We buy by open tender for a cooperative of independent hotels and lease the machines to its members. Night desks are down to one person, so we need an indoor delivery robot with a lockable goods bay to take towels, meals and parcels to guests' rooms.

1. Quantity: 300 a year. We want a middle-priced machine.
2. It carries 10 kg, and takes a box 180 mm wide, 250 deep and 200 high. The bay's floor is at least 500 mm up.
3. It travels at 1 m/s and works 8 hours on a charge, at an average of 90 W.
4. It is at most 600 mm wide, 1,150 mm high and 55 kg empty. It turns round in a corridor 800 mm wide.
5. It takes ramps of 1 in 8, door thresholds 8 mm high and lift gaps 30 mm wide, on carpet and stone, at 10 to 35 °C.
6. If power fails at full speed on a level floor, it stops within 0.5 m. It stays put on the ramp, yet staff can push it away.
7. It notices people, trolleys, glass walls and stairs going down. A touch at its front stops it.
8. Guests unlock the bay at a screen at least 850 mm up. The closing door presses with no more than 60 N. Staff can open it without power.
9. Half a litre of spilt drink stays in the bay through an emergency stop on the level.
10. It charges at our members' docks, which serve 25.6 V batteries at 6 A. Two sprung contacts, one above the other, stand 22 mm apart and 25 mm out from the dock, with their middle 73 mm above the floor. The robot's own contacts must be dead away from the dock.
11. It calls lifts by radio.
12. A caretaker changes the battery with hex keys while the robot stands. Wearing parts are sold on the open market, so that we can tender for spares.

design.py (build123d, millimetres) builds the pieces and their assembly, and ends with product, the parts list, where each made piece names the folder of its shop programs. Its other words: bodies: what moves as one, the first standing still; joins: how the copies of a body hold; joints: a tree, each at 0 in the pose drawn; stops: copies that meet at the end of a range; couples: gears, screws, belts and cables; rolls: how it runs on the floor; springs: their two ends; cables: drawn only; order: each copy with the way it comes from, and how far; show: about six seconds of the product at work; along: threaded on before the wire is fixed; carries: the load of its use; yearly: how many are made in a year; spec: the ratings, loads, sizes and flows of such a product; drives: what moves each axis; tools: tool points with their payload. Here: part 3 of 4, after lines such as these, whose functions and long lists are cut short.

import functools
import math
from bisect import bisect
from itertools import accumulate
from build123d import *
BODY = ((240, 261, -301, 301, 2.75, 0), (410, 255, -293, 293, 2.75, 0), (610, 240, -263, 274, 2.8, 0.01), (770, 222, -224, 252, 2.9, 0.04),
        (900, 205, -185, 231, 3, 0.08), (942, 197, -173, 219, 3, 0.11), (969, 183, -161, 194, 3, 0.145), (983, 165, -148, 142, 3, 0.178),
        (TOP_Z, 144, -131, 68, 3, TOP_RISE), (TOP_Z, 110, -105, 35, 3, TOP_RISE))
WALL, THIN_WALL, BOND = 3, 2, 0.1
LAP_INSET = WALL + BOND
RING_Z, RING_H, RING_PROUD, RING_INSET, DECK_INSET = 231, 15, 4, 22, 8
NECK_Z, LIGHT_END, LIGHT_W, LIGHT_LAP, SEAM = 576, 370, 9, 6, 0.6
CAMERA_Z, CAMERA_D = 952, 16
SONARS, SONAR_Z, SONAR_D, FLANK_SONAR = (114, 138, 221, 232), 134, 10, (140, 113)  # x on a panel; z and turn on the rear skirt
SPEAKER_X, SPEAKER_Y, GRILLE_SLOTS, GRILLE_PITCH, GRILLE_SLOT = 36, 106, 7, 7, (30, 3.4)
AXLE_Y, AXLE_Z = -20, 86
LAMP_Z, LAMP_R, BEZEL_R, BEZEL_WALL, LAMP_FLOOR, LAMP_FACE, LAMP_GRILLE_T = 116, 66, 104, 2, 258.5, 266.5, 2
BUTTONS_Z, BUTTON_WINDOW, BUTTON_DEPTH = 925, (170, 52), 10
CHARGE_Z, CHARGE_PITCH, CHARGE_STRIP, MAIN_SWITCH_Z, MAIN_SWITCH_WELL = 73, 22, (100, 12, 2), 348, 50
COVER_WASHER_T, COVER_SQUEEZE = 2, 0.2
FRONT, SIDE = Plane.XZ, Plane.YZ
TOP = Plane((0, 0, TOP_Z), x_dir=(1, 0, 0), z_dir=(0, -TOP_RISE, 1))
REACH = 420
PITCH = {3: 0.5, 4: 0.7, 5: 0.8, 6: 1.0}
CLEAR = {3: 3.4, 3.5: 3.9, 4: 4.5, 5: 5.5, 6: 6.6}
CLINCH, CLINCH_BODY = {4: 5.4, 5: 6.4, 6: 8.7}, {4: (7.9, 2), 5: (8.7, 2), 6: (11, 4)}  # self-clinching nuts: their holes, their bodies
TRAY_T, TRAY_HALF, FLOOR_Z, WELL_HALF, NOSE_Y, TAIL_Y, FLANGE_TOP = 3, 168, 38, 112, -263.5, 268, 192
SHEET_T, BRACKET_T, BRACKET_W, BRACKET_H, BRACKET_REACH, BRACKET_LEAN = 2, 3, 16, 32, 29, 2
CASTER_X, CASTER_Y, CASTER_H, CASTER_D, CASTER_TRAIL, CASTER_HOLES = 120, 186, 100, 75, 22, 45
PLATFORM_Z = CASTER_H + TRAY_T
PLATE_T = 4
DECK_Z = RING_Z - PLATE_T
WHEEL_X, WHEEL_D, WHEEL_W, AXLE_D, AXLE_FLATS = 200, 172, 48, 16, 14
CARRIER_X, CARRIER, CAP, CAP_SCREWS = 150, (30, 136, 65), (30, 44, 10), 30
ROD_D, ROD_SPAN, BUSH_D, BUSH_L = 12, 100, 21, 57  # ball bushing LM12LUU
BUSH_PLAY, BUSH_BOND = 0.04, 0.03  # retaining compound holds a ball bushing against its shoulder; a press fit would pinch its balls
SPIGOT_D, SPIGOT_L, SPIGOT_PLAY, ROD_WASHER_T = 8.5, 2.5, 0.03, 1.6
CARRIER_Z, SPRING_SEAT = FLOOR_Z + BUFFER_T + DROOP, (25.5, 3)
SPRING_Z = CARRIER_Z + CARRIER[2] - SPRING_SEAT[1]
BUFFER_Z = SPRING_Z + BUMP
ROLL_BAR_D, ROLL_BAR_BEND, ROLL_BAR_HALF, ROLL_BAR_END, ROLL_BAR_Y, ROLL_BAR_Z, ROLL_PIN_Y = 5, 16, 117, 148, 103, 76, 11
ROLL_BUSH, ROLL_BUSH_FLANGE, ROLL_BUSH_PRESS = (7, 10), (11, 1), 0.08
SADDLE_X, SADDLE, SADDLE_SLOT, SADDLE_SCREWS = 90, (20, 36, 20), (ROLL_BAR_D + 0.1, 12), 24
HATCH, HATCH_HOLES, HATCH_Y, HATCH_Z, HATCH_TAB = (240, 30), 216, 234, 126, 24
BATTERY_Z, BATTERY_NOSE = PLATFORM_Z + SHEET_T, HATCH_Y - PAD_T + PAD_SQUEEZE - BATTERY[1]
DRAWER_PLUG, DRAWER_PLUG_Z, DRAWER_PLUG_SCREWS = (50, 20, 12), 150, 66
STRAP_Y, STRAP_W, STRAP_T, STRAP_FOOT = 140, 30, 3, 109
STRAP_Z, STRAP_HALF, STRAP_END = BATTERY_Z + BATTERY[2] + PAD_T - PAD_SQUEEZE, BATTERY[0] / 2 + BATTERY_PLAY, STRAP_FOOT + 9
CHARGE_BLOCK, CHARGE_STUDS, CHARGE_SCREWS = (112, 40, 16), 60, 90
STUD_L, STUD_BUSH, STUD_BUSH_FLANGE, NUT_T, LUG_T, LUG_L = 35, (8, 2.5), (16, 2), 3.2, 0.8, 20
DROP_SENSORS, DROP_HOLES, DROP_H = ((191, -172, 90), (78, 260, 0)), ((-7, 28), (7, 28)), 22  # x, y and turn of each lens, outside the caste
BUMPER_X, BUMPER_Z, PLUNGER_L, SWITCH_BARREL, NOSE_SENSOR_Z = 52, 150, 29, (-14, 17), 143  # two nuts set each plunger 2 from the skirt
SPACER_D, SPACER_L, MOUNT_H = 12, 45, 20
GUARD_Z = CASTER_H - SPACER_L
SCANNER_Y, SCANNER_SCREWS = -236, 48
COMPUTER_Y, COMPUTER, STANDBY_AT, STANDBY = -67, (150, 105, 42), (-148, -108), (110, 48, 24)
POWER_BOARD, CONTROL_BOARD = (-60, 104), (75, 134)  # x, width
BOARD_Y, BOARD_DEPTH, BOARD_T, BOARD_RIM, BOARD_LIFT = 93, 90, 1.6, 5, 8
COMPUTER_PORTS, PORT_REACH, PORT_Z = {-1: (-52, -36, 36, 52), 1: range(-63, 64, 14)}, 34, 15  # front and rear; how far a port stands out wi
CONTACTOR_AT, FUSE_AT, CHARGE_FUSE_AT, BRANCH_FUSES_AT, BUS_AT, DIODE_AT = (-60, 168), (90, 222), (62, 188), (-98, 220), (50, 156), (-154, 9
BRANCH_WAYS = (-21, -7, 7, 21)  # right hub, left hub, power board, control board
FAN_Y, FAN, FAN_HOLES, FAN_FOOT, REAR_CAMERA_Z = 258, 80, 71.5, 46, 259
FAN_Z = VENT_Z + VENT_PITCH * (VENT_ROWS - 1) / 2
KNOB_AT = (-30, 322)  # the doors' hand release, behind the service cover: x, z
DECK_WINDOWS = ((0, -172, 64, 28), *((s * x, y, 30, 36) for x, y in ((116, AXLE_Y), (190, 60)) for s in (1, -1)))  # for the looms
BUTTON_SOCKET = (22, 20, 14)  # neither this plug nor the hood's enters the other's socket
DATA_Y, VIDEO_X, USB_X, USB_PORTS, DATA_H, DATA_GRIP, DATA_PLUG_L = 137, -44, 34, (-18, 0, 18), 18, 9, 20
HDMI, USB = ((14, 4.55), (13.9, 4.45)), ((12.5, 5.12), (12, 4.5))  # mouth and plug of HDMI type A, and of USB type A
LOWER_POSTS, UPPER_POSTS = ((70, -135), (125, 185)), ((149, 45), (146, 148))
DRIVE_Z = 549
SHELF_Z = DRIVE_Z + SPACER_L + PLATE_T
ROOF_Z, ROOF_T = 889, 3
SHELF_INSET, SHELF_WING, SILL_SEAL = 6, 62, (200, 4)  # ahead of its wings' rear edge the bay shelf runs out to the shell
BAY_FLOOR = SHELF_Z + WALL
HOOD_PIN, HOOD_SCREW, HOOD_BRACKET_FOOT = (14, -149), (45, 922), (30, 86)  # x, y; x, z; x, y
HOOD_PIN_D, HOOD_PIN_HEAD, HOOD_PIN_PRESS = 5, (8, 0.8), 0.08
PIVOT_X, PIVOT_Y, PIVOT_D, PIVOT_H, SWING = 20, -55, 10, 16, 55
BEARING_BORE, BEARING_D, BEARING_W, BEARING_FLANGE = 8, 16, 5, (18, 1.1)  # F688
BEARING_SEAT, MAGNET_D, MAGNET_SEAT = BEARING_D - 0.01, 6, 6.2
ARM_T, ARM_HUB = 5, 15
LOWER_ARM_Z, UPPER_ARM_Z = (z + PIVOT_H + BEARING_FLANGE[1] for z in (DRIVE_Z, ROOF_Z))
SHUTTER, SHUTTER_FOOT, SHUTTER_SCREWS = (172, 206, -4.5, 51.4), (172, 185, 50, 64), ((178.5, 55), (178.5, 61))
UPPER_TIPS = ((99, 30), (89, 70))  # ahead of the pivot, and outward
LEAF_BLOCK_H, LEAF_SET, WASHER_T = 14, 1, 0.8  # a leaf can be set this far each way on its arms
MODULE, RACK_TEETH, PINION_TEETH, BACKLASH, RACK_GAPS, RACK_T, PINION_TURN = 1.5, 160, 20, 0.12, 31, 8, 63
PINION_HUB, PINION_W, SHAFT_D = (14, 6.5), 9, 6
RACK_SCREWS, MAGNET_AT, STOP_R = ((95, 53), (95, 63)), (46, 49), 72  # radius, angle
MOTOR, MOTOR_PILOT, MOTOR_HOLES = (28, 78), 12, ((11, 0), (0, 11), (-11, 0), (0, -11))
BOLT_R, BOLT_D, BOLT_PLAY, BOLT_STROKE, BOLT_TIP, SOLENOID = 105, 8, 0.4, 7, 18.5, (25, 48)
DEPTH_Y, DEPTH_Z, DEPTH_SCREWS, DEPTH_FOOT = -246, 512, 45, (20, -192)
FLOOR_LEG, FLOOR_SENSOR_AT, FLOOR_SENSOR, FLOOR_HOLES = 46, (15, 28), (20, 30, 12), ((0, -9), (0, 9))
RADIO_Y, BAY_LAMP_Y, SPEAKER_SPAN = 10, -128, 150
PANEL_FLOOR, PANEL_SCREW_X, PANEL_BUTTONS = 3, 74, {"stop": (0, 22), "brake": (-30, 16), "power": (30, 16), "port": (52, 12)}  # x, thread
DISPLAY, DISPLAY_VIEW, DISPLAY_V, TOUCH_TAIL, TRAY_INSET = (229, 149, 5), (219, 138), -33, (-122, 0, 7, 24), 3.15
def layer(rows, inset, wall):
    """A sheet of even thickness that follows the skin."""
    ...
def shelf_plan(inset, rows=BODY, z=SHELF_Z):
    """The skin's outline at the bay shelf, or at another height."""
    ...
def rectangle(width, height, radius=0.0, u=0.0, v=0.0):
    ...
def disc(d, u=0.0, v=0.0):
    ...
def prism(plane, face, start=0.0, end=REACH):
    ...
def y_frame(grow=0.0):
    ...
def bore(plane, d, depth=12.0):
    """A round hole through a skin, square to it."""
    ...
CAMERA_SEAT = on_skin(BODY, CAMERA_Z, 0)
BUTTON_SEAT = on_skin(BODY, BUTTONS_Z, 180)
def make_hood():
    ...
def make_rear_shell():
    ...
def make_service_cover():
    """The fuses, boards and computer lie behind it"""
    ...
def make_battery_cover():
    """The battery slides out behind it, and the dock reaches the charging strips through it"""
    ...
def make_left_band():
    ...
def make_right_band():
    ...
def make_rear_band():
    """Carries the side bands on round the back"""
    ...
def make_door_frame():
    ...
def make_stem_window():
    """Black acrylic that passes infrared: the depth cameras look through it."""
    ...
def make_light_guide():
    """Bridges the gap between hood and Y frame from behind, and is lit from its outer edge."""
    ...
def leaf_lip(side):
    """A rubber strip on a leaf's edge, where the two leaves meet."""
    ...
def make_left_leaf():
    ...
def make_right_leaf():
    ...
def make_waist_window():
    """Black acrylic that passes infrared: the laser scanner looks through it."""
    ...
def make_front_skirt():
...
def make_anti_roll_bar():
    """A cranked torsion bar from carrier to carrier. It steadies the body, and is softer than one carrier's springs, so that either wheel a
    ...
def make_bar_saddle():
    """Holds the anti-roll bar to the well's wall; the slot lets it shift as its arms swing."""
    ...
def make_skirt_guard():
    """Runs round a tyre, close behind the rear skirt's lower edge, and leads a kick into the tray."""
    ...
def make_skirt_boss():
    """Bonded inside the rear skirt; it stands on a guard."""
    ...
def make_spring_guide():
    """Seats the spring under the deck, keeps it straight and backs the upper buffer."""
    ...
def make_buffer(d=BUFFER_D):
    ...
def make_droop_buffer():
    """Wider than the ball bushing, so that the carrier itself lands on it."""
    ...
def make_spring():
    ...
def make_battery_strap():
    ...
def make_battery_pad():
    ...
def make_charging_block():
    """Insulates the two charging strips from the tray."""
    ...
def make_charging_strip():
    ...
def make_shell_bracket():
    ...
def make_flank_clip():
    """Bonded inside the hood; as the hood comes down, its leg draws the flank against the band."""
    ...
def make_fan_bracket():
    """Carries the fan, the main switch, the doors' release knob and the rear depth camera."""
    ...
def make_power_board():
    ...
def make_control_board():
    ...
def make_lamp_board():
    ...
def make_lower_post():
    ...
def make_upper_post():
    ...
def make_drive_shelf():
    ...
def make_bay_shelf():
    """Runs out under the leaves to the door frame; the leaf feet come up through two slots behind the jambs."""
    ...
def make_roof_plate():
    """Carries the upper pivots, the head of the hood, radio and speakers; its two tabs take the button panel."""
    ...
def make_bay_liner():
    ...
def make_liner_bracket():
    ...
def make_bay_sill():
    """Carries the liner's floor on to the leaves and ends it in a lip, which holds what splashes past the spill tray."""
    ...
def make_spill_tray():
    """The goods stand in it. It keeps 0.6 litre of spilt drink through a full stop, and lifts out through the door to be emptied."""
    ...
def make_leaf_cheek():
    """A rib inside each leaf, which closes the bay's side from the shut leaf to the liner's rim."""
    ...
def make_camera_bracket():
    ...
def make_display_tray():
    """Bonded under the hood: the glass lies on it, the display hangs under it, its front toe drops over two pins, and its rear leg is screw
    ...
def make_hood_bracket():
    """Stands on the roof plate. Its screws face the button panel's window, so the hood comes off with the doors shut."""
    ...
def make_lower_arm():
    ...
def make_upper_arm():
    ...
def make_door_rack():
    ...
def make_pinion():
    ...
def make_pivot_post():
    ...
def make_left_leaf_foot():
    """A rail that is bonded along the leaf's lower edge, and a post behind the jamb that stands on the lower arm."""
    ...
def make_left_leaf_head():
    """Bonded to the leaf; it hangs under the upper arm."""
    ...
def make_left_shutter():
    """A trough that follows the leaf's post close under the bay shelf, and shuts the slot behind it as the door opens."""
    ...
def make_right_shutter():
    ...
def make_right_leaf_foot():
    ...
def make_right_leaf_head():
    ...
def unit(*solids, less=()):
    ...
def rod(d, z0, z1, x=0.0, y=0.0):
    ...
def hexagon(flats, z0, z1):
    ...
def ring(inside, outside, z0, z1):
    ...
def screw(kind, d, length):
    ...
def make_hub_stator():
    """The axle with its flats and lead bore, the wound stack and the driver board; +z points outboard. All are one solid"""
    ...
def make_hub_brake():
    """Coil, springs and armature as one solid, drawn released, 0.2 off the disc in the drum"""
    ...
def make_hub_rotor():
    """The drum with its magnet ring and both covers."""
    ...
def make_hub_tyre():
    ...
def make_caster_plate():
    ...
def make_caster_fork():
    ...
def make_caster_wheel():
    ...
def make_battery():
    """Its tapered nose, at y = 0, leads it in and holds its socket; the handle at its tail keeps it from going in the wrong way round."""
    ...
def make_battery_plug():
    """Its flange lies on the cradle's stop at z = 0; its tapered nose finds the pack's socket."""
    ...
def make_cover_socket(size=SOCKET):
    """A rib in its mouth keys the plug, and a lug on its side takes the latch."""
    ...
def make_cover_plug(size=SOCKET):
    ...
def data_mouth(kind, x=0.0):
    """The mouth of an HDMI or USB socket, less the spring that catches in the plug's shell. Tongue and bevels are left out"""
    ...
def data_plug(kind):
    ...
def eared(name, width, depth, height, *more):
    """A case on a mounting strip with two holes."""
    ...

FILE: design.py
def make_computer():
    """Its leads' plugs are drawn as part of it"""
    return eared("computer", *COMPUTER[:2], COMPUTER[2] - 10, *(block(2, COMPUTER[1] - 8, 20, COMPUTER[2], x=10 * k) for k in range(-7, 8)),
                 *(block(12, 2 * PORT_REACH, PORT_Z - 7, PORT_Z + 7, 2, x, s * COMPUTER[1] / 2) for s, ports in COMPUTER_PORTS.items() for x in ports))


def make_scanner():
    return unit(turned((0, 0), (35, 0), (35, 17), (32, 18), (32, 39, 4), (0, 39)), block(14, 10, 3, 11, y=35), less=holes(3, SCANNER_HOLES, end=6))


def make_fan():
    return unit(block(FAN, FAN, 0, 25, 5) - rod(FAN - 4, 0, 25), rod(34, 0, 23), block(FAN - 2, 4, 0, 2), block(4, FAN - 2, 0, 2),
                *(Rot(0, 0, 360 / 7 * k) * Pos(26, 0, 13) * Rot(50, 0, 0) * block(21, 20, -0.5, 0.5) for k in range(7)), less=holes(CLEAR[4], corners(FAN_HOLES, FAN_HOLES), end=26))


def make_door_motor():
    """Planetary gearbox, motor and encoder; the output face is z = 0."""
    d, length = MOTOR
    return unit(rod(d, -length, 0), rod(MOTOR_PILOT, 0, 2), less=[rod(SHAFT_D + 0.05, -16, 2), *holes(3, MOTOR_HOLES, start=-7, end=0)])


def make_door_solenoid():
    """Its shoulder is z = 0. The armature's room ends the bolt's stroke both ways."""
    d, length = SOLENOID
    return unit(rod(d, -length, 0), rod(12, 0, 9), less=[rod(BOLT_D + 0.1, -8, 9), rod(12.2, -23 - BOLT_STROKE, -8)])


def make_door_bolt():
    """The solenoid's own spring holds it up behind the shut rack; the coil or the release wire draws it down. That spring is not drawn"""
    return unit(turned((0, -23), (6, -23), (6, -8), (BOLT_D / 2, -8), (BOLT_D / 2, BOLT_TIP, 1), (0, BOLT_TIP)))


def make_door_motor_shaft():
    return unit(rod(SHAFT_D - 0.03, -15.9, 19), less=[block(2, 8, 4, 20, x=SHAFT_D / 2 + 0.5)])


def make_speaker_bar():
    return unit(block(SPEAKER_SPAN - 22, 42, 0, 56, 8), block(SPEAKER_SPAN + 14, 16, 0, 3, 3),
                less=[*holes(CLEAR[4], sides((SPEAKER_SPAN / 2, 0))), *(Pos(s * SPEAKER_X, 0, 0) * turned((0, 52), (6, 50), (18, 56), (0, 56)) for s in (-1, 1))])


@functools.cache
def make_led_strip():
    """A side-emitting strip along the left half of the light guide's outer edge."""
    path = (y_frame(LIGHT_W + LIGHT_LAP + 3.5) - y_frame(LIGHT_W + LIGHT_LAP + 0.5)) & rectangle(REACH, 2 * REACH, 0, REACH / 2 + CAMERA_D, LIGHT_END + REACH)
    return unit(layer(BODY, LAP_INSET, THIN_WALL) & prism(FRONT, path.face()))


def make_sill_seal():
    """Closes the bay shelf's edge against the door frame."""
    length, thickness = SILL_SEAL
    return unit(prism(Plane.XY, ((shelf_plan(SHELF_INSET - thickness) & rectangle(length, REACH, 0, 0, -REACH / 2)) - shelf_plan(SHELF_INSET)).face(), -PLATE_T, 0))


def panel_part(thread, head, height, body):
    """A button or socket for a round panel hole: the panel's face is z = 0."""
    return unit(turned((0, -body), (thread / 2 - 1, -body), (thread / 2 - 1, -14), (thread / 2, -14), (thread / 2, 0), (head / 2, 0), (head / 2, 2), (head / 2 - 2, 2), (head / 2 - 2, height, 1), (0, height)))


def make_main_switch():
    """Its bar handle stays inside the rear shell, so that the shell comes off past it."""
    return unit(panel_part(22, 28, 10, 34), block(8, 24, 9, 28, 3))


def make_release_knob():
    """Pulled and turned, it stays out and keeps both door bolts drawn. Knob and sleeve are one solid"""
    return unit(panel_part(12, 15, 10, 24), turned((0, 9), (5, 9), (5, 16), (10, 16), (10, 24, 3), (0, 24)))


def make_bumper_switch():
    """Barrel and plunger are one solid"""
    return unit(rod(12, *SWITCH_BARREL), turned((0, 0), (3.5, 0), (3.5, PLUNGER_L, 2), (0, PLUNGER_L)))


def make_ring_lug():
    return unit(ring(4.3, 8, 0, LUG_T), block(8, 4, 0, LUG_T, x=7), prism(SIDE, disc(5, 0, 2.7), 8, LUG_L))


def make_stop_button():
    return unit(panel_part(22, 28, 6, 40), turned((0, 5), (9, 5), (9, 10), (16, 10), (16, 19, 6), (0, 19)))


def clinch_nut(d):
    return unit(ring(d, CLINCH_BODY[d][0], 0, CLINCH_BODY[d][1]), ring(d, CLINCH[d], -0.9, 0))


def make_hood_pin():
    """Its head lies under the roof plate, whose top is z = 0; its cone leads the hood on."""
    (head, height), r = HOOD_PIN_HEAD, HOOD_PIN_D / 2
    return unit(rod(head, -ROOF_T - height, -ROOF_T), rod(CLINCH[4] + HOOD_PIN_PRESS, -ROOF_T, -0.5), turned((0, -0.5), (r, -0.5), (r, 5), (1, 9), (0, 9)))


def flanged_bush(bore_d, sleeve, flange, press=0.0):
    """Its flange stands on z = 0."""
    return unit(ring(bore_d, sleeve[0] + press, -sleeve[1], 0), ring(bore_d, flange[0], 0, flange[1]))


def oval_grommet(width, height):
    """Lines a window of the deck: a flange on top, a lip below."""
    oval = lambda grow, z0, z1: block(width + 2 * grow, height + 2 * grow, z0, z1, min(width, height) / 2 + grow)
    return unit(oval(0.6, -1.5, 0), oval(0, 0, PLATE_T), oval(1.5, PLATE_T, PLATE_T + 1.5), less=[oval(-1.5, -2, PLATE_T + 2)])


def nut(thread, flats, height):
    return unit(hexagon(flats, 0, height), less=[rod(thread, 0, height)])


def turned_place(side, x, y, z):
    """The place of a piece whose +z points outboard, with its +x along y."""
    return at(side * x, y, z, (side, 0, 0), (0, side, 0))

def pinion_place(side, z):
    """The pinion shows the rack a gap; its +x is the way of its set screw."""
    x, y = PINIONS[side < 0]
    return Location((x, y, z), (0, 0, 90 + side * (PINION_TURN + 180 / PINION_TEETH - 180)))


PINION_Z = DRIVE_Z + 1
STRIP_FACE = TAIL_Y + CHARGE_BLOCK[2] - 1 + CHARGE_STRIP[2]
STUD_SEAT = TAIL_Y - TRAY_T - STUD_BUSH_FLANGE[1]
LUGS = [at(x, STUD_SEAT - NUT_T, z, AHEAD, (-x, 0, 0)) for x, z in LIVE_STUDS]
PANEL_FACE = BUTTON_SEAT.offset(-BUTTON_DEPTH)
BEARING_SEATS = [(x, y, z + PIVOT_H) for z in (DRIVE_Z, ROOF_Z) for x, y in PIVOTS]

if __name__ == "__main__":
    B, LR = functools.partial(screw, "button"), (1, -1)
    tapping, bracket, spacer, pivot = functools.partial(screw, "tapping", 3.5), make_shell_bracket(), make_spacer(), make_pivot_post()
    pillar, guide_rod, carrier, cap, guide, buffer, spring = (make() for make in (make_pillar, make_guide_rod, make_wheel_carrier, make_axle_cap, make_spring_guide, make_buffer, make_spring))
    droop_buffer, saddle, guard, boss, solenoid, bolt = (make() for make in (make_droop_buffer, make_bar_saddle, make_skirt_guard, make_skirt_boss, make_door_solenoid, make_door_bolt))
    bush, bar_bush = ring(ROD_D + BUSH_PLAY, BUSH_D - BUSH_BOND, 0, BUSH_L), flanged_bush(ROLL_BAR_D + 0.06, ROLL_BUSH, ROLL_BUSH_FLANGE, ROLL_BUSH_PRESS)
    stud_bush, lug, thin_nut, usb_plug = flanged_bush(4.2, STUD_BUSH, STUD_BUSH_FLANGE), make_ring_lug(), nut(12, 15, 3), data_plug(USB)
    hood_pin = make_hood_pin()
    floor_sensor = unit(block(*FLOOR_SENSOR[:2], 0, FLOOR_SENSOR[2], 2), less=[*holes(3, FLOOR_HOLES, end=6), bore(Plane(at(0, FLOOR_SENSOR[1] / 2, FLOOR_SENSOR[2] / 2, BEHIND)), 9, 1)])
    stator, rotor, tyre, plate, fork, wheel = (make() for make in (make_hub_stator, make_hub_rotor, make_hub_tyre, make_caster_plate, make_caster_fork, make_caster_wheel))
    strap, pad, strip, lower_post, upper_post = (make() for make in (make_battery_strap, make_battery_pad, make_charging_strip, make_lower_post, make_upper_post))
    lower_arm, upper_arm, rack, pinion, motor, shaft = (make() for make in (make_lower_arm, make_upper_arm, make_door_rack, make_pinion, make_door_motor, make_door_motor_shaft))
    ring_half, grille, lamp_board = make_ring_half(), make_lamp_grille(), make_lamp_board()
    hub_bearing, inner_ring = ring(17, 35, 0, 10), ring(BEARING_BORE, 10.4, 0, BEARING_W)
    outer_ring = unit(ring(10.5, BEARING_D, 0, BEARING_W), ring(10.5, BEARING_FLANGE[0], 0, BEARING_FLANGE[1]))
    washer, stud, m4_nut, standoff, magnet = ring(4.3, 9, 0, WASHER_T), rod(4, 0, STUD_L), unit(nut(4, 7, NUT_T), ring(4, 6.6, NUT_T, 5)), ring(3, 4.2, 0, PLATE_T + BOARD_LIFT), rod(MAGNET_D, 0, RACK_T)
    drop_sensor = unit(block(16, 16, 0, DROP_H, 2), block(22, 30, 0, 3, 3, 0, 17), less=[*holes(CLEAR[3], DROP_HOLES), rod(9, DROP_H - 1, DROP_H)])
    brake, brake_disc, rod_washer, bonding_nut = make_hub_brake(), ring(48, 80, -19, -16), ring(6.4, 12, 0, ROD_WASHER_T), unit(ring(4, 16, 0, 1.2), ring(4, 7, 0, 5))
    socket, cover_plug, cheek, liner_bracket, clip = (make() for make in (make_cover_socket, make_cover_plug, make_leaf_cheek, make_liner_bracket, make_flank_clip))
    branch_fuses, cover_washer = eared("branch fuses", 64, 34, 26, *(block(5, 16, 26, 33, 1, x) for x in BRANCH_WAYS)), ring(4, 9, 0, COVER_WASHER_T)
    bumper_switch = make_bumper_switch()
    nose_sensor = unit(block(54, 100, 0, 18, 4), less=holes(3, [(0, -22), (0, 22)], end=6))
    depth_camera = unit(block(90, 25, 0, 25, 12), less=[*holes(3, sides((DEPTH_SCREWS / 2, 0)), end=6), *holes(9, [(x, 0) for x in (-30, -12, 18, 32)], start=24, end=26)])
    end_switch = unit(block(10, 10, 0, 6, 1), block(7, 14, 0, 3, 1, 0, 6), less=holes(CLEAR[3], [(0, 9)]))
    clinch = {d: clinch_nut(d) for d in CLINCH}
    mount = unit(rod(15, -MOUNT_H, 0), rod(4, 0, 6), less=[rod(4, -MOUNT_H, 6 - MOUNT_H)])
    sonar, push_button, button_nut = unit(rod(SONAR_D, -12, BOND + THIN_WALL)), panel_part(16, 19, 4, 30), nut(16, 19, 3)
    contactor = eared("contactor", 44, 40, 46, *(rod(6, 46, 56, x) for x in (-11, 11)))
    fuse, bus = eared("fuse", 50, 24, 26), eared("bus", 68, 22, 20, *(rod(6, 20, 28, x) for x in (-24, -8, 8, 24)))
    radio = eared("radio", 88, 60, 22, *(prism(FRONT, disc(8, x, 12), 29, 62) for x in (-32, 0, 32)))
    bay_lamp = unit(block(100, 22, -9, 0, 4), rod(9, -11, -9), less=holes(CLEAR[3], sides((30, 0)), start=-10, end=0))
    assembly = Compound(children=[
        Pos() * make_chassis_tray(),  # Chassis tray-1
        *[Pos(x, y, PLATFORM_Z) * clinch[6] for x, y in CASTER_SCREWS],  # Caster nut
        *[under(x, y, CASTER_H) * clinch[5] for x, y in STRAP_SCREWS],  # Strap nut
        *[under(x, y, CASTER_H) * clinch[5] for x, y in CRADLE_SCREWS],  # Cradle nut
        *[at(x, HATCH_Y - TRAY_T, z, AHEAD) * clinch[5] for x, z in HATCH_SCREWS],  # Hatch nut
        *[at(x, WELL_HALF, z, BEHIND) * clinch[4] for x, z in SADDLE_HOLES],  # Saddle nut
        *[Pos(x, y, PLATFORM_Z) * clinch[4] for x, y in spots(STAY_BRACKETS)],  # Skirt nut
        *[Pos(x, y) * plate for x, y in CASTERS],  # Caster plate
        *[Pos(x, y) * fork for x, y in CASTERS],  # Caster fork
        *[at(x, y + CASTER_TRAIL, CASTER_D / 2, (1, 0, 0), BEHIND) * wheel for x, y in CASTERS],  # Caster wheel
        *[under(x, y, CASTER_H - 3) * B(6, 10) for x, y in CASTER_SCREWS],  # Caster screw, thread lock
        *[Pos(x, y, PLATFORM_Z) * pillar for x, y in PILLARS],  # Pillar
        *[under(x, y, CASTER_H) * B(6, 16) for x, y in PILLARS],  # Pillar screw, thread lock
        *[Pos(x, y, GUARD_Z) * spacer for x, y in GUARD_FEET],  # Guard spacer
        *[Pos(x, y, PLATFORM_Z) * B(4, 12) for x, y in GUARD_FEET],  # Guard spacer screw, thread lock
        *[Pos(x, y, FLOOR_Z) * guide_rod for x, y in RODS],  # Guide rod
        *[Pos(x, y, z) * rod_washer for z in (FLOOR_Z - TRAY_T - ROD_WASHER_T, RING_Z) for x, y in RODS],  # Rod washer
        *[under(x, y, FLOOR_Z - TRAY_T - ROD_WASHER_T) * B(6, 16) for x, y in RODS],  # Rod screw, thread lock
        *[Pos(x, y, FLOOR_Z) * droop_buffer for x, y in RODS],  # Droop buffer
        *[Pos(x, y, BUFFER_Z) * buffer for x, y in RODS],  # Bump buffer
        *[Pos(s * CARRIER_X, AXLE_Y, AXLE_Z) * carrier for s in LR],  # Wheel carrier
        *[Pos(x, y, CARRIER_Z) * bush for x, y in RODS],  # Bush
        *[at(s * (CARRIER_X - CARRIER[0] / 2), ROLL_PIN_Y, ROLL_BAR_Z, (-s, 0, 0), BEHIND) * bar_bush for s in LR],  # Bar bush
        Pos(0, ROLL_PIN_Y, ROLL_BAR_Z) * make_anti_roll_bar(),  # Anti-roll bar-1
        *[at(s * SADDLE_X, WELL_HALF - TRAY_T, ROLL_BAR_Z, AHEAD) * saddle for s in LR],  # Bar saddle
        *[at(x, WELL_HALF - TRAY_T - SADDLE[2], z, AHEAD) * screw("cap", 4, 25) for x, z in SADDLE_HOLES],  # Saddle screw, thread lock
        *[Pos(s * CARRIER_X, AXLE_Y, AXLE_Z - AXLE_D / 2) * cap for s in LR],  # Axle cap
        *[under(x, y, AXLE_Z - AXLE_D / 2 - CAP[2]) * screw("cap", 6, 25) for x, y in CAP_BOLTS],  # Cap screw, thread lock
        *[turned_place(s, WHEEL_X, AXLE_Y, AXLE_Z) * stator for s in LR],  # Hub motor stator
        *[turned_place(s, WHEEL_X, AXLE_Y, AXLE_Z) * rotor for s in LR],  # Hub motor rotor
        *[turned_place(s, WHEEL_X, AXLE_Y, AXLE_Z) * tyre for s in LR],  # Tyre
        *[turned_place(s, WHEEL_X + z, AXLE_Y, AXLE_Z) * hub_bearing for s in LR for z in (-25, 15)],  # Hub bearing
        *[turned_place(s, WHEEL_X, AXLE_Y, AXLE_Z) * brake for s in LR],  # Hub brake
        *[turned_place(s, WHEEL_X, AXLE_Y, AXLE_Z) * brake_disc for s in LR],  # Hub brake disc
        *[Pos(x, y, SPRING_Z) * spring for x, y in RODS],  # Spring
        *[Pos(x, y, DECK_Z) * guide for x, y in RODS],  # Spring guide
        Pos() * make_battery_cradle(),  # Battery cradle-1
        *[Pos(x, y, BATTERY_Z) * B(5, 8) for x, y in CRADLE_SCREWS],  # Cradle screw, thread lock
        at(0, BATTERY_NOSE - SHEET_T, DRAWER_PLUG_Z, BEHIND) * make_battery_plug(),  # Battery plug-1
        *[at(x, BATTERY_NOSE, z, BEHIND) * B(3, 8) for x, z in DRAWER_SCREWS],  # Battery plug screw
        Pos(0, BATTERY_NOSE, BATTERY_Z) * make_battery(),  # Battery-1
        at(0, HATCH_Y, HATCH_Z, AHEAD) * make_battery_hatch(),  # Battery hatch-1
        *[at(x, HATCH_Y + TRAY_T, z, BEHIND) * B(5, 8) for x, z in HATCH_SCREWS],  # Hatch screw, thread lock
        at(0, STRAP_Y, 0, across=BEHIND) * strap,  # Battery strap-1
        *[place * pad for place in (at(0, STRAP_Y, STRAP_Z, across=BEHIND), at(0, HATCH_Y, HATCH_Z, BEHIND, (0, 0, 1)))],  # Battery pad
        *[Pos(x, y, BATTERY_Z + STRAP_T) * B(5, 10) for x, y in STRAP_SCREWS],  # Strap screw, thread lock
        *[place * drop_sensor for place in DROP_PLACES],  # Drop sensor
        *[under(x, y, CASTER_H - 3) * B(3, 6) for x, y in DROP_SCREWS],  # Drop sensor screw
        at(0, NOSE_Y, NOSE_SENSOR_Z, AHEAD) * nose_sensor,  # Nose sensor-1
        *[at(x, NOSE_Y, z, AHEAD) * bumper_switch for x, z in BUMPER_SWITCHES],  # Bumper switch
        *[at(x, y, z, way) * thin_nut for y, way in ((NOSE_Y, AHEAD), (NOSE_Y + TRAY_T, BEHIND)) for x, z in BUMPER_SWITCHES],  # Bumper switch nut
        *[at(x, NOSE_Y + TRAY_T, z, BEHIND) * B(3, 8) for x, z in NOSE_SCREWS],  # Nose screw
        at(0, TAIL_Y, CHARGE_Z, BEHIND) * make_charging_block(),  # Charging block-1
        *[at(0, STRIP_FACE, CHARGE_Z + s * CHARGE_PITCH / 2, BEHIND) * strip for s in (-1, 1)],  # Charging strip
        *[at(x, STRIP_FACE, z, AHEAD) * stud for x, z in STUDS],  # Charging stud
        *[at(x, TAIL_Y - TRAY_T, z, AHEAD) * stud_bush for x, z in STUDS],  # Stud bush
        *[at(x, STUD_SEAT, z, AHEAD) * nut(4, 7, NUT_T) for x, z in LIVE_STUDS],  # Terminal nut
        *[place * lug for place in LUGS],  # Ring lug
        *[at(x, STUD_SEAT - (NUT_T + LUG_T) * ((x, z) in LIVE_STUDS), z, AHEAD) * m4_nut for x, z in STUDS],  # Stud nut
        *[at(s * CHARGE_SCREWS / 2, TAIL_Y - TRAY_T, CHARGE_Z, AHEAD) * B(4, 16) for s in LR],  # Charging block screw
        at(0, FAN_Y, MAIN_SWITCH_Z, BEHIND) * make_main_switch(),  # Main switch-1
        at(0, FAN_Y - BRACKET_T, MAIN_SWITCH_Z, AHEAD) * nut(22, 26, 4),  # Main switch nut-1
        at(KNOB_AT[0], FAN_Y, KNOB_AT[1], BEHIND) * make_release_knob(),  # Release knob-1
        at(KNOB_AT[0], FAN_Y - BRACKET_T, KNOB_AT[1], AHEAD) * thin_nut,  # Release knob nut-1
        Pos(0, 0, DECK_Z) * make_deck(),  # Deck-1
        *[Pos(x, y, DECK_Z) * oval_grommet(*size) for x, y, *size in DECK_WINDOWS[:1]],  # Long deck grommet
        *[Pos(x, y, DECK_Z) * oval_grommet(*size) for x, y, *size in DECK_WINDOWS[1:]],  # Short deck grommet
        *[Pos(x, y, z) * B(6, 16) for z, points in ((RING_Z + ROD_WASHER_T, RODS), (RING_Z, PILLARS)) for x, y in points],  # Deck screw, thread lock
        Pos(0, SCANNER_Y, RING_Z) * make_scanner(),  # Laser scanner-1
        *[under(x, SCANNER_Y + y, DECK_Z) * B(3, 8) for x, y in SCANNER_HOLES],  # Scanner screw
        *[Pos(x, y, DECK_Z) * standoff for x, y in STANDOFFS],  # Standoff
        Pos(POWER_BOARD[0], BOARD_Y, RING_Z + BOARD_LIFT) * make_power_board(),  # Power board-1
        Pos(CONTROL_BOARD[0], BOARD_Y, RING_Z + BOARD_LIFT) * make_control_board(),  # Control board-1
        *[Pos(x, y, RING_Z + BOARD_LIFT + BOARD_T) * B(3, 8) for x, y in STANDOFFS],  # Board screw
        Pos(0, COMPUTER_Y, RING_Z) * make_computer(),  # Computer-1
        Pos(*CONTACTOR_AT, RING_Z) * contactor,  # Contactor-1
        Pos(*FUSE_AT, RING_Z) * fuse,  # Main fuse-1
        Pos(*CHARGE_FUSE_AT, RING_Z) * fuse,  # Charge fuse-1
        Pos(*BRANCH_FUSES_AT, RING_Z) * branch_fuses,  # Branch fuse block-1
        Pos(*DIODE_AT, RING_Z) * eared("diode", 44, 30, 14),  # Charge diode-1
        Pos(*BUS_AT, RING_Z) * bus,  # Bus bar-1
        Pos(*STANDBY_AT, RING_Z) * eared("standby", *STANDBY),  # Standby battery-1
        Pos(0, FAN_Y, RING_Z) * make_fan_bracket(),  # Fan bracket-1
        at(0, FAN_Y - BRACKET_T, FAN_Z, AHEAD) * make_fan(),  # Fan-1
        *[at(x, FAN_Y, z, BEHIND) * screw("cap", 4, 35) for x, z in corners(FAN_HOLES, FAN_HOLES, 0, FAN_Z)],  # Fan screw
        *[at(x, FAN_Y - BRACKET_T - 25, z, AHEAD) * m4_nut for x, z in corners(FAN_HOLES, FAN_HOLES, 0, FAN_Z)],  # Fan nut
        *[Pos(x, y, RING_Z + 3) * B(4, 8) for x, y in UNIT_SCREWS],  # Unit screw
        SOCKETS[0] * make_cover_socket(BUTTON_SOCKET),  # Button socket-1
        *[place * socket for place in SOCKETS[1:]],  # Cover socket
        *[place * B(4, 8) for place in SOCKET_SCREWS],  # Socket screw
        SOCKETS[0] * make_cover_plug(BUTTON_SOCKET),  # Button plug-1
        *[place * cover_plug for place in SOCKETS[1:]],  # Cover plug
        Pos(VIDEO_X, DATA_Y, ROOF_Z) * unit(eared("socket", 24, 18, DATA_H), less=[data_mouth(HDMI)]),  # Video socket-1
        Pos(USB_X, DATA_Y, ROOF_Z) * unit(eared("hub", 58, 18, DATA_H), less=[data_mouth(USB, x) for x in USB_PORTS]),  # USB hub-1
        *[Pos(x, y, ROOF_Z + 3) * B(4, 8) for x, y in DATA_SCREWS],  # Data socket screw
        VIDEO_SEAT * data_plug(HDMI),  # Video plug-1
        *[seat * usb_plug for seat in USB_SEATS],  # USB plug
        *[Pos(x, y, RING_Z) * lower_post for x, y in sides(*LOWER_POSTS)],  # Lower post
        *[under(x, y, DECK_Z) * B(5, 16) for x, y in sides(*LOWER_POSTS)],  # Post foot screw, thread lock
        Pos(0, 0, DRIVE_Z) * make_drive_shelf(),  # Drive shelf-1
        *[Pos(x, y, DRIVE_Z) * B(5, 16) for x, y in sides(*LOWER_POSTS)],  # Drive shelf screw
        *[Pos(x, y, DRIVE_Z) * spacer for x, y in SPACERS],  # Shelf spacer
        *[under(x, y, DRIVE_Z - PLATE_T) * B(4, 12) for x, y in SPACERS],  # Spacer screw
        Pos(0, 0, SHELF_Z) * make_bay_shelf(),  # Bay shelf-1
        Pos(0, 0, SHELF_Z) * make_sill_seal(),  # Sill seal-1
        *[Pos(x, y, SHELF_Z - 0.12) * screw("sunk", 4, 12) for x, y in SPACERS],  # Bay shelf screw
        *[Pos(x, y, SHELF_Z) * upper_post for x, y in sides(*UPPER_POSTS)],  # Upper post
        *[under(x, y, SHELF_Z - PLATE_T) * B(5, 16) for x, y in sides(*UPPER_POSTS)],  # Upper post screw
        Pos() * make_bay_liner(),  # Bay liner-1
        Pos() * make_bay_sill(),  # Bay sill-1
        Pos(0, 0, BAY_FLOOR) * make_spill_tray(),  # Spill tray-1
        *[place * liner_bracket for place in LINER_BRACKETS],  # Liner bracket
        *[place * Pos(0, 0, SHEET_T) * B(4, 8) for place in LINER_BRACKETS],  # Liner screw
        Pos() * make_roof_plate(),  # Roof plate-1
        *[under(x, y, ROOF_Z - ROOF_T) * clinch[4] for x, y in RADIO_SCREWS],  # Radio nut
        *[under(x, y, ROOF_Z - ROOF_T) * clinch[4] for x, y in spots(SOCKET_SCREWS[:4]) + DATA_SCREWS],  # Socket nut
        *[under(x, y, ROOF_Z - ROOF_T) * clinch[4] for x, y in sides(HOOD_BRACKET_FOOT)],  # Hood bracket nut
        *[Pos(x, y, ROOF_Z) * hood_pin for x, y in sides(HOOD_PIN)],  # Hood pin
        Pos(0, HOOD_LEG_Y, ROOF_Z) * make_hood_bracket(),  # Hood bracket-1
        *[Pos(x, y, ROOF_Z + BRACKET_T) * B(4, 8) for x, y in sides(HOOD_BRACKET_FOOT)],  # Hood bracket screw
        *[TAB_FACE * under(s * PANEL_SCREW_X, 0, -ROOF_T) * clinch[4] for s in LR],  # Button panel nut
        *[Pos(x, y, ROOF_Z) * B(5, 16) for x, y in sides(*UPPER_POSTS)],  # Roof screw
        Pos() * make_camera_bracket(),  # Camera bracket-1
        *[under(x, y, DRIVE_Z - PLATE_T - SHEET_T) * B(4, 8) for x, y in sides(DEPTH_FOOT)],  # Camera bracket screw
        *[seat * depth_camera for seat in DEPTH_SEATS],  # Depth camera
        *[seat * under(s * DEPTH_SCREWS / 2, 0, -t) * B(3, 6) for seat, t in zip(DEPTH_SEATS, (SHEET_T, SHEET_T, BRACKET_T)) for s in LR],  # Depth camera screw
        *[seat * floor_sensor for seat in FLOOR_SEATS],  # Floor sensor
        *[place * B(3, 6) for place in FLOOR_SCREWS],  # Floor sensor screw
        Pos(0, RADIO_Y, ROOF_Z) * radio,  # Lift radio-1
        *[Pos(x, y, ROOF_Z + 3) * B(4, 8) for x, y in RADIO_SCREWS],  # Radio screw
        *[Pos(x, y, ROOF_Z) * spacer for x, y in SPEAKER_FEET],  # Speaker spacer
        *[under(x, y, ROOF_Z - ROOF_T) * B(4, 10) for x, y in SPEAKER_FEET],  # Speaker spacer screw
        Pos(0, SPEAKER_Y, ROOF_Z + SPACER_L) * make_speaker_bar(),  # Speaker bar-1
        *[Pos(x, y, ROOF_Z + SPACER_L + 3) * B(4, 10) for x, y in SPEAKER_FEET],  # Speaker screw
        Pos(0, BAY_LAMP_Y, ROOF_Z - ROOF_T) * bay_lamp,  # Bay lamp-1
        *[under(x, y, ROOF_Z - ROOF_T - 9) * B(3, 12) for x, y in BAY_LAMP_SCREWS],  # Bay lamp screw
        *[Pos(x, y, DRIVE_Z - PLATE_T) * motor for x, y in PINIONS],  # Door motor
        *[pinion_place(s, DRIVE_Z - PLATE_T) * shaft for s in LR],  # Door motor shaft
        *[Pos(x, y, DRIVE_Z) * B(3, 10) for x, y in MOTOR_SCREWS],  # Door motor screw, thread lock
        *[Pos(x, y, DRIVE_Z - PLATE_T) * solenoid for x, y in BOLTS],  # Door solenoid
        *[Pos(x, y, DRIVE_Z - PLATE_T) * bolt for x, y in BOLTS],  # Door bolt
        *[Pos(x, y, DRIVE_Z) * thin_nut for x, y in BOLTS],  # Solenoid nut
        *[pinion_place(s, PINION_Z) * pinion for s in LR],  # Pinion
        *[pinion_place(s, PINION_Z) * at(SHAFT_D / 2 + 3.5, 0, PINION_HUB[1] / 2, (1, 0, 0), BEHIND) * screw("set", 3, 4) for s in LR],  # Set screw, thread lock
        *[Pos(x, y, DRIVE_Z) * end_switch for x, y in END_SWITCHES],  # End switch
        *[Pos(x, y + 9, DRIVE_Z + 3) * B(3, 6) for x, y in END_SWITCHES],  # End switch screw
        *[Pos(x, y, LOWER_ARM_Z - RACK_T - 0.5) * buffer for x, y in STOPS],  # Door stop
        *[Pos(x, y, z - PIVOT_H) * pivot for x, y, z in BEARING_SEATS],  # Pivot post
        *[under(x, y, z) * B(4, 10) for z in (DRIVE_Z - PLATE_T, ROOF_Z - ROOF_T) for x, y in PIVOTS],  # Pivot foot screw, thread lock
        *[Pos(*p) * inner_ring for p in BEARING_SEATS],  # Door bearing inner ring
        *[Pos(*p) * outer_ring for p in BEARING_SEATS],  # Door bearing outer ring
        *[Pos(x, y, z + BEARING_W) * washer for x, y, z in BEARING_SEATS],  # Pivot washer
        *[Pos(x, y, z + BEARING_W + WASHER_T) * B(4, 8) for x, y, z in BEARING_SEATS],  # Pivot screw, thread lock
        *[on_door(s, LOWER_ARM_Z, ARM_T) * lower_arm for s in LR],  # Lower arm
        *[on_door(s, UPPER_ARM_Z, ARM_T) * upper_arm for s in LR],  # Upper arm
        *[on_door(s, LOWER_ARM_Z - RACK_T, RACK_T) * rack for s in LR],  # Door rack
        *[under(*by_door(s, *polar(*p)), LOWER_ARM_Z - RACK_T) * B(4, 12) for s in LR for p in RACK_SCREWS],  # Rack screw, thread lock
        *[Pos(*by_door(s, *polar(*MAGNET_AT)), LOWER_ARM_Z - RACK_T) * magnet for s in LR],  # Magnet
        Pos() * make_left_shutter(),  # Left shutter-1
        Pos() * make_right_shutter(),  # Right shutter-1
        *[under(*by_door(s, *polar(*p)), LOWER_ARM_Z) * tapping(16) for s in LR for p in SHUTTER_SCREWS],  # Shutter screw
        Pos() * make_left_leaf(),  # Left leaf-1
        Pos() * make_right_leaf(),  # Right leaf-1
        Pos() * leaf_lip(1),  # Left leaf lip-1
        Pos() * leaf_lip(-1),  # Right leaf lip-1
        Pos() * make_left_leaf_foot(),  # Left leaf foot-1
        Pos() * make_left_leaf_head(),  # Left leaf head-1
        Pos() * make_right_leaf_foot(),  # Right leaf foot-1
        Pos() * make_right_leaf_head(),  # Right leaf head-1
        *[bay_wall(s).offset(min(s, 0) * THIN_WALL) * cheek for s in LR],  # Leaf cheek
        *[under(*by_door(s, *p), LOWER_ARM_Z) * washer for s in LR for p in LOWER_TIPS],  # Leaf foot washer
        *[Pos(*by_door(s, *p), UPPER_ARM_Z + ARM_T) * washer for s in LR for p in UPPER_TIPS],  # Leaf head washer
        *[under(*by_door(s, *p), LOWER_ARM_Z - WASHER_T) * tapping(16) for s in LR for p in LOWER_TIPS],  # Leaf foot screw
        *[Pos(*by_door(s, *p), UPPER_ARM_Z + ARM_T + WASHER_T) * tapping(16) for s in LR for p in UPPER_TIPS],  # Leaf head screw

        *[place * ring_half for place in (Pos(0, 0, RING_Z), Location((0, 0, RING_Z + RING_H), (0, 180, 0)))],  # Ring half
        *[under(x, y, DECK_Z) * tapping(16) for x, y in ring_screws()],  # Ring screw
        Pos() * make_waist_window(),  # Waist window-1
        Pos() * make_rear_shell(),  # Rear shell-1
        Pos() * make_left_band(),  # Left band-1
        Pos() * make_right_band(),  # Right band-1
        Pos() * make_rear_band(),  # Rear band-1
        Pos() * make_hood(),  # Hood-1
        Pos() * make_light_guide(),  # Light guide-1
        Pos() * make_led_strip(),  # Left LED strip-1
        Pos() * mirror(make_led_strip(), Plane.YZ),  # Right LED strip-1
        Pos() * make_door_frame(),  # Door frame-1
        Pos() * make_stem_window(),  # Stem window-1
        CAMERA_SEAT * unit(rod(CAMERA_D, -20, 0), less=[rod(7, -0.6, 0)]),  # Head camera-1
        *[place * clip for place in FLANK_CLIPS],  # Flank clip
        Pos() * make_display_tray(),  # Display tray-1
        *[at(x, HOOD_LEG_Y - BRACKET_T, z, AHEAD) * clinch[4] for x, z in sides(HOOD_SCREW)],  # Hood nut
        *[at(x, HOOD_LEG_Y + BRACKET_T, z, BEHIND) * B(4, 10) for x, z in sides(HOOD_SCREW)],  # Hood screw
        TOP * make_top_glass(),  # Top glass-1
        TOP.offset(-TRAY_INSET - BRACKET_T - BOND) * unit(block(*DISPLAY[:2], -DISPLAY[2], 0, 2, 0, DISPLAY_V), block(120, 50, -11, -DISPLAY[2], 2, 0, 10)),  # Display-1
        *[place * bracket for place in HOOD_BRACKETS + SHELL_BRACKETS + SKIRT_BRACKETS + BUMPER_BRACKETS + STAY_BRACKETS],  # Shell bracket
        *[Pos(x, y, RING_Z) * spacer for x, y in LEGS],  # Shell leg
        *[Pos(x, y, LEG_Z + BRACKET_T) * B(4, 10) for x, y in LEGS],  # Leg head screw
        *[under(x, y, DECK_Z) * B(4, 12) for x, y in LEGS],  # Leg foot screw
        Pos() * make_button_panel(),  # Button panel-1
        *[PANEL_FACE * Pos(s * PANEL_SCREW_X, 0) * B(4, 8) for s in LR],  # Button panel screw
        PANEL_FACE * make_stop_button(),  # Stop button-1
        PANEL_FACE * Pos(PANEL_BUTTONS["power"][0], 0) * push_button,  # Push button-1
        PANEL_FACE * Pos(PANEL_BUTTONS["brake"][0], 0) * push_button,  # Release button-1
        PANEL_FACE * Pos(PANEL_BUTTONS["port"][0], 0) * unit(panel_part(12, 15, 3.5, 22), less=[block(8.4, 2.6, -3, 4, 1.3)]),  # Service port-1
        TAB_FACE * Pos(0, 0, -4) * nut(22, 26, 4),  # Stop button nut-1
        *[TAB_FACE * Pos(PANEL_BUTTONS[name][0], 0, -3) * Rot(0, 0, 30) * button_nut for name in ("power", "brake")],  # Push button nut
        TAB_FACE * Pos(PANEL_BUTTONS["port"][0], 0, -3) * Rot(0, 0, 30) * nut(12, 15, 3),  # Service port nut-1
        Pos() * make_rear_skirt(),  # Rear skirt-1
        Pos() * make_left_bezel(),  # Left bezel-1
        Pos() * make_right_bezel(),  # Right bezel-1
        *[turned_place(s, LAMP_FLOOR + BOND, AXLE_Y, LAMP_Z) * lamp_board for s in LR],  # Lamp board
        *[turned_place(s, GRILLE_SEAT + BOND, AXLE_Y, LAMP_Z) * grille for s in LR],  # Lamp grille
        *[place * Pos(0, 0, BRACKET_T) * B(4, 8) for place in SKIRT_BRACKETS + STAY_BRACKETS],  # Skirt screw
        *[place * boss for place in BOSSES],  # Skirt boss
        *[Location((0, 0, GUARD_Z), (0, 0, turn)) * guard for turn in (0, 180)],  # Skirt guard
        *[under(x, y, GUARD_Z - TRAY_T) * B(4, 12) for x, y in GUARD_FEET],  # Guard screw, thread lock
        *[under(x, y, GUARD_Z - TRAY_T) * tapping(16) for x, y in spots(BOSSES)],  # Boss screw
        BUMPER * make_front_skirt(),  # Front skirt-1
        BUMPER * Pos(0, 0, RING_Z) * make_bumper_strip(),  # Bumper strip-1
        BUMPER * make_left_panel(),  # Left panel-1
        BUMPER * make_right_panel(),  # Right panel-1
        *[seat * sonar for seat in SONAR_SEATS],  # Sonar
        *[Pos(x, y, DECK_Z) * mount for x, y in spots(BUMPER_BRACKETS)],  # Bumper mount
        *[under(x, y, DECK_Z - MOUNT_H - BRACKET_T) * B(4, 8) for x, y in spots(BUMPER_BRACKETS)],  # Bumper screw
        Pos() * make_service_cover(),  # Service cover-1
        Pos() * make_battery_cover(),  # Battery cover-1
        *[seat * under(0, 0, -WALL - 2 * BOND) * bonding_nut for seat in COVER_SEATS],  # Cover nut
        *[seat.offset(BOND + THIN_WALL) * cover_washer for seat in COVER_SEATS],  # Cover washer
        *[seat.offset(BOND + THIN_WALL + COVER_WASHER_T - COVER_SQUEEZE) * B(4, 12) for seat in COVER_SEATS],  # Cover screw
    ])


# ================================================================ The product
def made(material, finish, folder=None):
    return {"folder": folder, "material": material, "finish": finish}


def bought(name, finish=None, grams=None, material=None, threads=()):
    return {key: value for key, value in {"bought": name, "finish": finish, "grams": grams, "material": material, "threads": list(threads)}.items() if value}


def threads(d, points, z0, z1, male=False, pitch=None):
    return [{"male": male, "d": d, "pitch": pitch or PITCH[d], "from": [x, y, z0], "to": [x, y, z1]} for x, y in points]


def panel_unit(name, d, finish, grams):
    return bought(name, finish, grams, threads=threads(d, [(0, 0)], 0, -14, True, 1))


def panel_nut(d, height):
    return bought(f"panel nut M{d} x 1", "nickel", material="brass", threads=threads(d, [(0, 0)], 0, height, pitch=1))


def of(name, *numbers):
    """Copies by their numbers."""
    return [f"{name}-{n}" for n in numbers]


def upto(name, count, first=1):
    return of(name, *range(first, first + count))


def put(copies, way, travel):
    return {"put": [copies] if isinstance(copies, str) else copies, "from": [round(c, 4) for c in way], "travel": travel}


def group(name, first, *steps):
    return {"group": name, "steps": [{"put": [first] if isinstance(first, str) else first}, *steps]}


WHITE, BLACK, DARK, GREY, GREEN, ALU = "#f4f5f6 paint", "#111214 plastic", "#26272a plastic", "#7b7c80 paint", "#2fe6a0 plastic", "aluminium"
AL5052, AL6061, AL6063, STEEL, POM = "aluminium 5052-H32", "aluminium 6061-T6", "aluminium 6063-T6", "mild steel S235", "acetal (POM)"
HUB_MOTOR = "brushless hub motor wheel 172 mm, 24 V 200 W, 7 N m rated, 18 N m peak, with built-in CAN driver, 4096-count magnetic encoder, spring-applied brake 5 N m (released by 24 V 8 W) and two 6003-2RS bearings, IP65"
CASTER, DOOR_MOTOR, DOOR_BEARING = "swivel plate caster 75 mm, polyurethane wheel, 60 kg", "planetary gear motor 28 mm, 24 V 5 W, 100:1, 0.8 N m, back-drivable, with Hall encoder and suppression capacitors", "flanged ball bearing F688ZZ 8 x 16 x 5"
DOOR_BOLT = "solenoid bolt 24 V 8 W, M12 nose, 8 mm bolt, stroke 7, spring-extended, with a Bowden release"
SCREWS = {"ISO7380 M6x10": ["Caster screw, thread lock"], "ISO7380 M6x16": ["Pillar screw, thread lock", "Rod screw, thread lock", "Deck screw, thread lock"],
          "ISO4762 M6x25": ["Cap screw, thread lock"], "ISO7380 M5x8": ["Cradle screw, thread lock", "Hatch screw, thread lock"], "ISO7380 M5x10": ["Strap screw, thread lock"], "ISO7089 M6": ["Rod washer"],
          "ISO7380 M5x16": ["Post foot screw, thread lock", "Drive shelf screw", "Upper post screw", "Roof screw"], "ISO7380 M4x16": ["Charging block screw"], "ISO4762 M4x35": ["Fan screw"],
          "ISO4762 M4x25": ["Saddle screw, thread lock"], "ISO4032 M4": ["Terminal nut"],
          "ISO7380 M4x12": ["Spacer screw", "Rack screw, thread lock", "Leg foot screw", "Cover screw", "Guard spacer screw, thread lock", "Guard screw, thread lock"],
          "ISO7380 M4x10": ["Speaker spacer screw", "Speaker screw", "Pivot foot screw, thread lock", "Leg head screw", "Hood screw"],
          "ISO7380 M4x8": ["Unit screw", "Camera bracket screw", "Radio screw", "Pivot screw, thread lock", "Button panel screw", "Skirt screw", "Bumper screw", "Socket screw", "Liner screw",
                           "Data socket screw", "Hood bracket screw"], "ISO10642 M4x12": ["Bay shelf screw"],
          "ISO7380 M3x6": ["Drop sensor screw", "Depth camera screw", "End switch screw", "Floor sensor screw"], "ISO7380 M3x8": ["Nose screw", "Scanner screw", "Board screw", "Battery plug screw"], "ISO7380 M3x12": ["Bay lamp screw"],
          "ISO7380 M3x10": ["Door motor screw, thread lock"], "ISO4026 M3x4": ["Set screw, thread lock"], "TAPPING 3.5x16": ["Leaf foot screw", "Leaf head screw", "Ring screw", "Shutter screw", "Boss screw"],
          "ISO7089 M4": ["Pivot washer", "Leaf foot washer", "Leaf head washer"], "ISO10511 M4": ["Stud nut", "Fan nut"],
          f"STUD M4x{STUD_L}": ["Charging stud"], "STANDOFF M3x12": ["Standoff"], "MAGNET 6x8": ["Magnet"], "CLINCH M6": ["Caster nut"],
          "CLINCH M5": ["Strap nut", "Cradle nut", "Hatch nut"], "CLINCH M4": ["Radio nut", "Button panel nut", "Socket nut", "Hood nut", "Hood bracket nut", "Saddle nut", "Skirt nut"]}
PIECES = {
    **{name: made("ABS", WHITE) for name in ("Hood", "Rear shell", "Service cover", "Left leaf", "Right leaf")},
    **{name: made("ABS", BLACK) for name in ("Left band", "Right band", "Rear band", "Door frame")},
    **{name: made("acrylic", BLACK) for name in ("Stem window", "Waist window")},
    **{name: made("ABS", DARK) for name in ("Front skirt", "Rear skirt", "Battery cover", "Left bezel", "Right bezel", "Skirt boss")},
    **{name: made("ABS", GREY) for name in ("Left panel", "Right panel")},
    **{name: made("PA12", DARK) for name in ("Button panel", "Bay sill", "Left leaf foot", "Left leaf head", "Right leaf foot", "Right leaf head", "Left shutter", "Right shutter")},
    **{name: made(AL5052, ALU) for name in ("Deck", "Drive shelf", "Bay shelf", "Roof plate", "Shell bracket", "Fan bracket", "Camera bracket", "Display tray", "Liner bracket", "Flank clip", "Hood bracket")},
    **{name: made(AL6061, ALU) for name in ("Pillar", "Wheel carrier", "Axle cap", "Lower arm", "Upper arm")},
    **{name: made(AL6061, ALU, "spacer") for name in ("Shelf spacer", "Speaker spacer", "Shell leg", "Guard spacer")},
    **{name: made(AL6063, ALU) for name in ("Lower post", "Upper post")},
    **{name: made(STEEL, "black paint") for name in ("Chassis tray", "Battery cradle", "Battery strap", "Battery hatch", "Skirt guard")},
    **{name: made("ABS", "#ee5a24 paint") for name in ("Ring half", "Bumper strip")},
    **{name: made("rubber NR", "black rubber", "buffer") for name in ("Bump buffer", "Door stop")}, "Droop buffer": made("rubber NR", "black rubber"),
    **{name: made("FR4", "green") for name in ("Power board", "Control board", "Lamp board")},
    "Light guide": made("PC", GREEN), "Lamp grille": made("acrylic", "#148565 plastic"), **{name: made("ABS", "#d9dadc plastic") for name in ("Bay liner", "Leaf cheek", "Spill tray")},
    "Guide rod": made("hardened shaft steel", "steel"), "Spring": made("spring steel", "zinc steel"), "Spring guide": made(POM, "white plastic"),
    "Battery pad": made("foam", "black rubber"), "Charging block": made(POM, BLACK), "Charging strip": made("brass C260", "nickel"),
    "Anti-roll bar": made("alloy steel 42CrMo4", "zinc steel", "anti_roll_bar"), "Bar saddle": made(POM, "white plastic"),
    "Door rack": made(POM, "white plastic"), "Pinion": made("brass C360", "brass"), "Pivot post": made("stainless steel 303", "steel"),
    "Hub motor stator": bought(HUB_MOTOR, "steel", 1450), "Hub motor rotor": bought(HUB_MOTOR, "dark grey paint", 1100), "Tyre": bought(HUB_MOTOR, "black rubber", 400, "rubber"), "Hub bearing": bought(HUB_MOTOR, "steel", 39),
    "Hub brake": bought(HUB_MOTOR, "steel", 560), "Hub brake disc": bought(HUB_MOTOR, "blackened steel", 40),
    "Bush": bought("linear ball bearing LM12LUU 12 x 21 x 57, sealed", "steel", 80), "Bar bush": bought("flanged plastic plain bearing 5 x 7 x 11", "dark grey plastic", material="PA6"),
    "Caster plate": bought(CASTER, "zinc steel", 150), "Caster fork": bought(CASTER, "blackened steel", 160), "Caster wheel": bought(CASTER, "black rubber", 110),
    "Door motor": bought(DOOR_MOTOR, "steel", 160, threads=threads(3, MOTOR_HOLES, 0, -7)), "Door motor shaft": bought(DOOR_MOTOR, "steel", 8),
    "Door solenoid": bought(DOOR_BOLT, "zinc steel", 120, threads=threads(12, [(0, 0)], 0, 9, True, 1)), "Door bolt": bought(DOOR_BOLT, "steel", 24), "Solenoid nut": panel_nut(12, 3),
    "Release knob": panel_unit("twist-lock pull knob 12 mm with two Bowden cables", 12, "yellow plastic", 40), "Release knob nut": panel_nut(12, 3),
    "Door bearing inner ring": bought(DOOR_BEARING, "steel", 1.4), "Door bearing outer ring": bought(DOOR_BEARING, "steel", 3),
    "Battery": bought("slide-in LiFePO4 battery pack 25.6 V 30 Ah, 60 A peak, with protection board, thermistor and CAN charge gauge", "#24508f plastic", 7000),
    "Battery plug": bought("blind-mate drawer connector 60 A with floating contacts, four power and four signal", BLACK, 60, threads=threads(3, sides((DRAWER_PLUG_SCREWS / 2, 0)), 0, -8)),
    "Standby battery": bought("NiMH standby pack 24 V 0.8 Ah with its own charger, thermistor and 2 A fuse", "#24508f plastic", 300),
    "Stud bush": bought("nylon shoulder washer M4, flange 16 x 2", "white plastic", material="PA6"), "Ring lug": bought("insulated ring terminal M4 for 1.5 mm2", "nickel", 1, "copper"),
    "Branch fuse block": bought("four-way blade fuse block with fuses of 20 A, 20 A, 7.5 A and 5 A", BLACK, 70),
    "Charge diode": bought("ideal diode module 60 V 15 A with an input-present output", BLACK, 30),
    "Cover socket": bought("keyed 8-pole connector 3 A, flanged socket", BLACK, 8), "Cover plug": bought("keyed 8-pole connector 3 A, latching plug", BLACK, 9, "PA6"),
    "Button socket": bought("keyed 9-pole connector 3 A, flanged socket", "yellow plastic", 8), "Button plug": bought("keyed 9-pole connector 3 A, latching plug", "yellow plastic", 9, "PA6"),
    "Video socket": bought("screened HDMI type A socket on a flange, with its lead", BLACK, 14), "Video plug": bought("moulded HDMI type A plug of the display's screened lead", BLACK, 8),
    "USB hub": bought("three-port USB 2.0 hub on a flange, 5 V 0.5 W", BLACK, 30), "USB plug": bought("moulded USB type A plug of a screened lead", BLACK, 6),
    "Hood pin": bought("self-clinching pilot pin 5 x 12", "steel"),
    "Cover nut": bought("bonding nut M4 on a 16 mm base", "zinc steel", 3, threads=threads(4, [(0, 0)], 0, 5)),
    "Cover washer": bought("EPDM rubber washer 4 x 9 x 2", "black rubber", material="rubber"),
    "Sill seal": bought("self-adhesive EPDM foam strip 4 x 4", "black rubber", material="foam"),
    **{f"{hand} leaf lip": bought("self-adhesive EPDM rubber strip 3 x 4", "black rubber", material="rubber") for hand in ("Left", "Right")},
    "Main switch": panel_unit("battery main switch 22 mm, rotary, 48 V 50 A", 22, "red plastic", 60), "Main switch nut": panel_nut(22, 4),
    "Main fuse": bought("MIDI fuse 40 A in its holder", BLACK, 45), "Charge fuse": bought("blade fuse 10 A in its holder", BLACK, 35),
    "Contactor": bought("DC contactor 50 A, coil 24 V 3 W", BLACK, 190), "Bus bar": bought("two-pole bus bar 60 A", BLACK, 90),
    "Computer": bought("fanless navigation computer 12 V 25 W, with Wi-Fi, CAN and inertial unit", "dark grey paint", 900),
    "Laser scanner": bought("planar laser scanner (lidar) 5 V 2 W, 360 degrees, 25 m", BLACK, 190, threads=threads(3, SCANNER_HOLES, 0, 6)),
    "Depth camera": bought("infrared depth camera, USB 5 V 2 W", "dark grey paint", 75, threads=threads(3, sides((DEPTH_SCREWS / 2, 0)), 0, 6)),
    "Head camera": bought("bullet camera 16 mm, USB 5 V 0.5 W", BLACK, 12), "Sonar": bought("ultrasonic range sensor 10 mm, 5 V, RS485", BLACK, 4),
    "Drop sensor": bought("optical drop sensor 5 V, output low over floor", BLACK, 12),
    "Floor sensor": bought("infrared time-of-flight drop sensor 5 V, 1 m, 50 Hz, output low over floor", BLACK, 12, threads=threads(3, FLOOR_HOLES, 0, 6)),
    "Nose sensor": bought("infrared near-field sensor 5 V 1 W", BLACK, 70, threads=threads(3, [(0, -22), (0, 22)], 0, 6)),
    "Bumper switch": bought("plunger switch with M12 barrel, 24 V 1 A, normally closed, 8 mm of overtravel", "nickel", 25, threads=threads(12, [(0, 0)], *SWITCH_BARREL, True, 1)), "Bumper switch nut": panel_nut(12, 3),
    "End switch": bought("Hall end switch 5 V", BLACK, 3),
    "Bumper mount": bought(f"rubber mount 15 x {MOUNT_H}, M4 male and female", "black rubber", 8, threads=threads(4, [(0, 0)], 0, 6, True) + threads(4, [(0, 0)], -MOUNT_H, 6 - MOUNT_H)),
    **{f"{kind} deck grommet": bought(f"push-in oval rubber grommet for a {w} x {h} hole in 4 mm sheet", "black rubber", material="rubber") for kind, (_, _, w, h) in zip(("Long", "Short"), DECK_WINDOWS)},
    "Fan": bought("fan 80 x 25, 12 V 1.5 W", BLACK, 80), "Lift radio": bought("lift and 4G radio 12 V 3 W with three antennas", "dark grey paint", 160),
    "Speaker bar": bought("stereo speaker bar with amplifier, USB 5 V 4 W", BLACK, 210), "Bay lamp": bought("LED bay lamp with camera, USB 5 V 2 W", "white plastic", 25),
    "Display": bought("10.1 inch display module 12 V 5 W", BLACK, 260), "Top glass": bought("toughened cover glass 3 mm with touch sensor", "#101114 paint", 330, "glass"),
    **{f"{hand} LED strip": bought("side-emitting RGB LED strip 12 V 3 W, self-adhesive", "white plastic", 12) for hand in ("Left", "Right")},
    "Stop button": panel_unit("emergency stop button 22 mm, latching, two NC contacts", 22, "red plastic", 45), "Stop button nut": panel_nut(22, 4),
    "Push button": panel_unit("push button 16 mm, latching, 24 V 2 A", 16, "steel", 16), "Push button nut": panel_nut(16, 3),
    "Release button": panel_unit("push button 16 mm, momentary, 24 V 2 A", 16, "steel", 16),
    "Service port": panel_unit("USB-C panel socket 12 mm", 12, "steel", 8), "Service port nut": panel_nut(12, 3),
    **{name: bought(size) for size, names in SCREWS.items() for name in names},
}
for name, piece in PIECES.items():
    if "folder" in piece:
        piece["folder"] = piece["folder"] or name.lower().replace(" ", "_")

ABOVE, BELOW = (0, 0, 1), (0, 0, -1)
HANDS = (("left", 1, 1), ("right", -1, 2))  # name, side, copy
BODIES, JOINTS, JOINS, STOPS_AT, COUPLES, DRIVES, SPRINGS = {"frame": ["Chassis tray-1"]}, [], [], [], [], [], []
WHEEL_STEPS, DOOR_STEPS, LEAF_STEPS = [], [], []
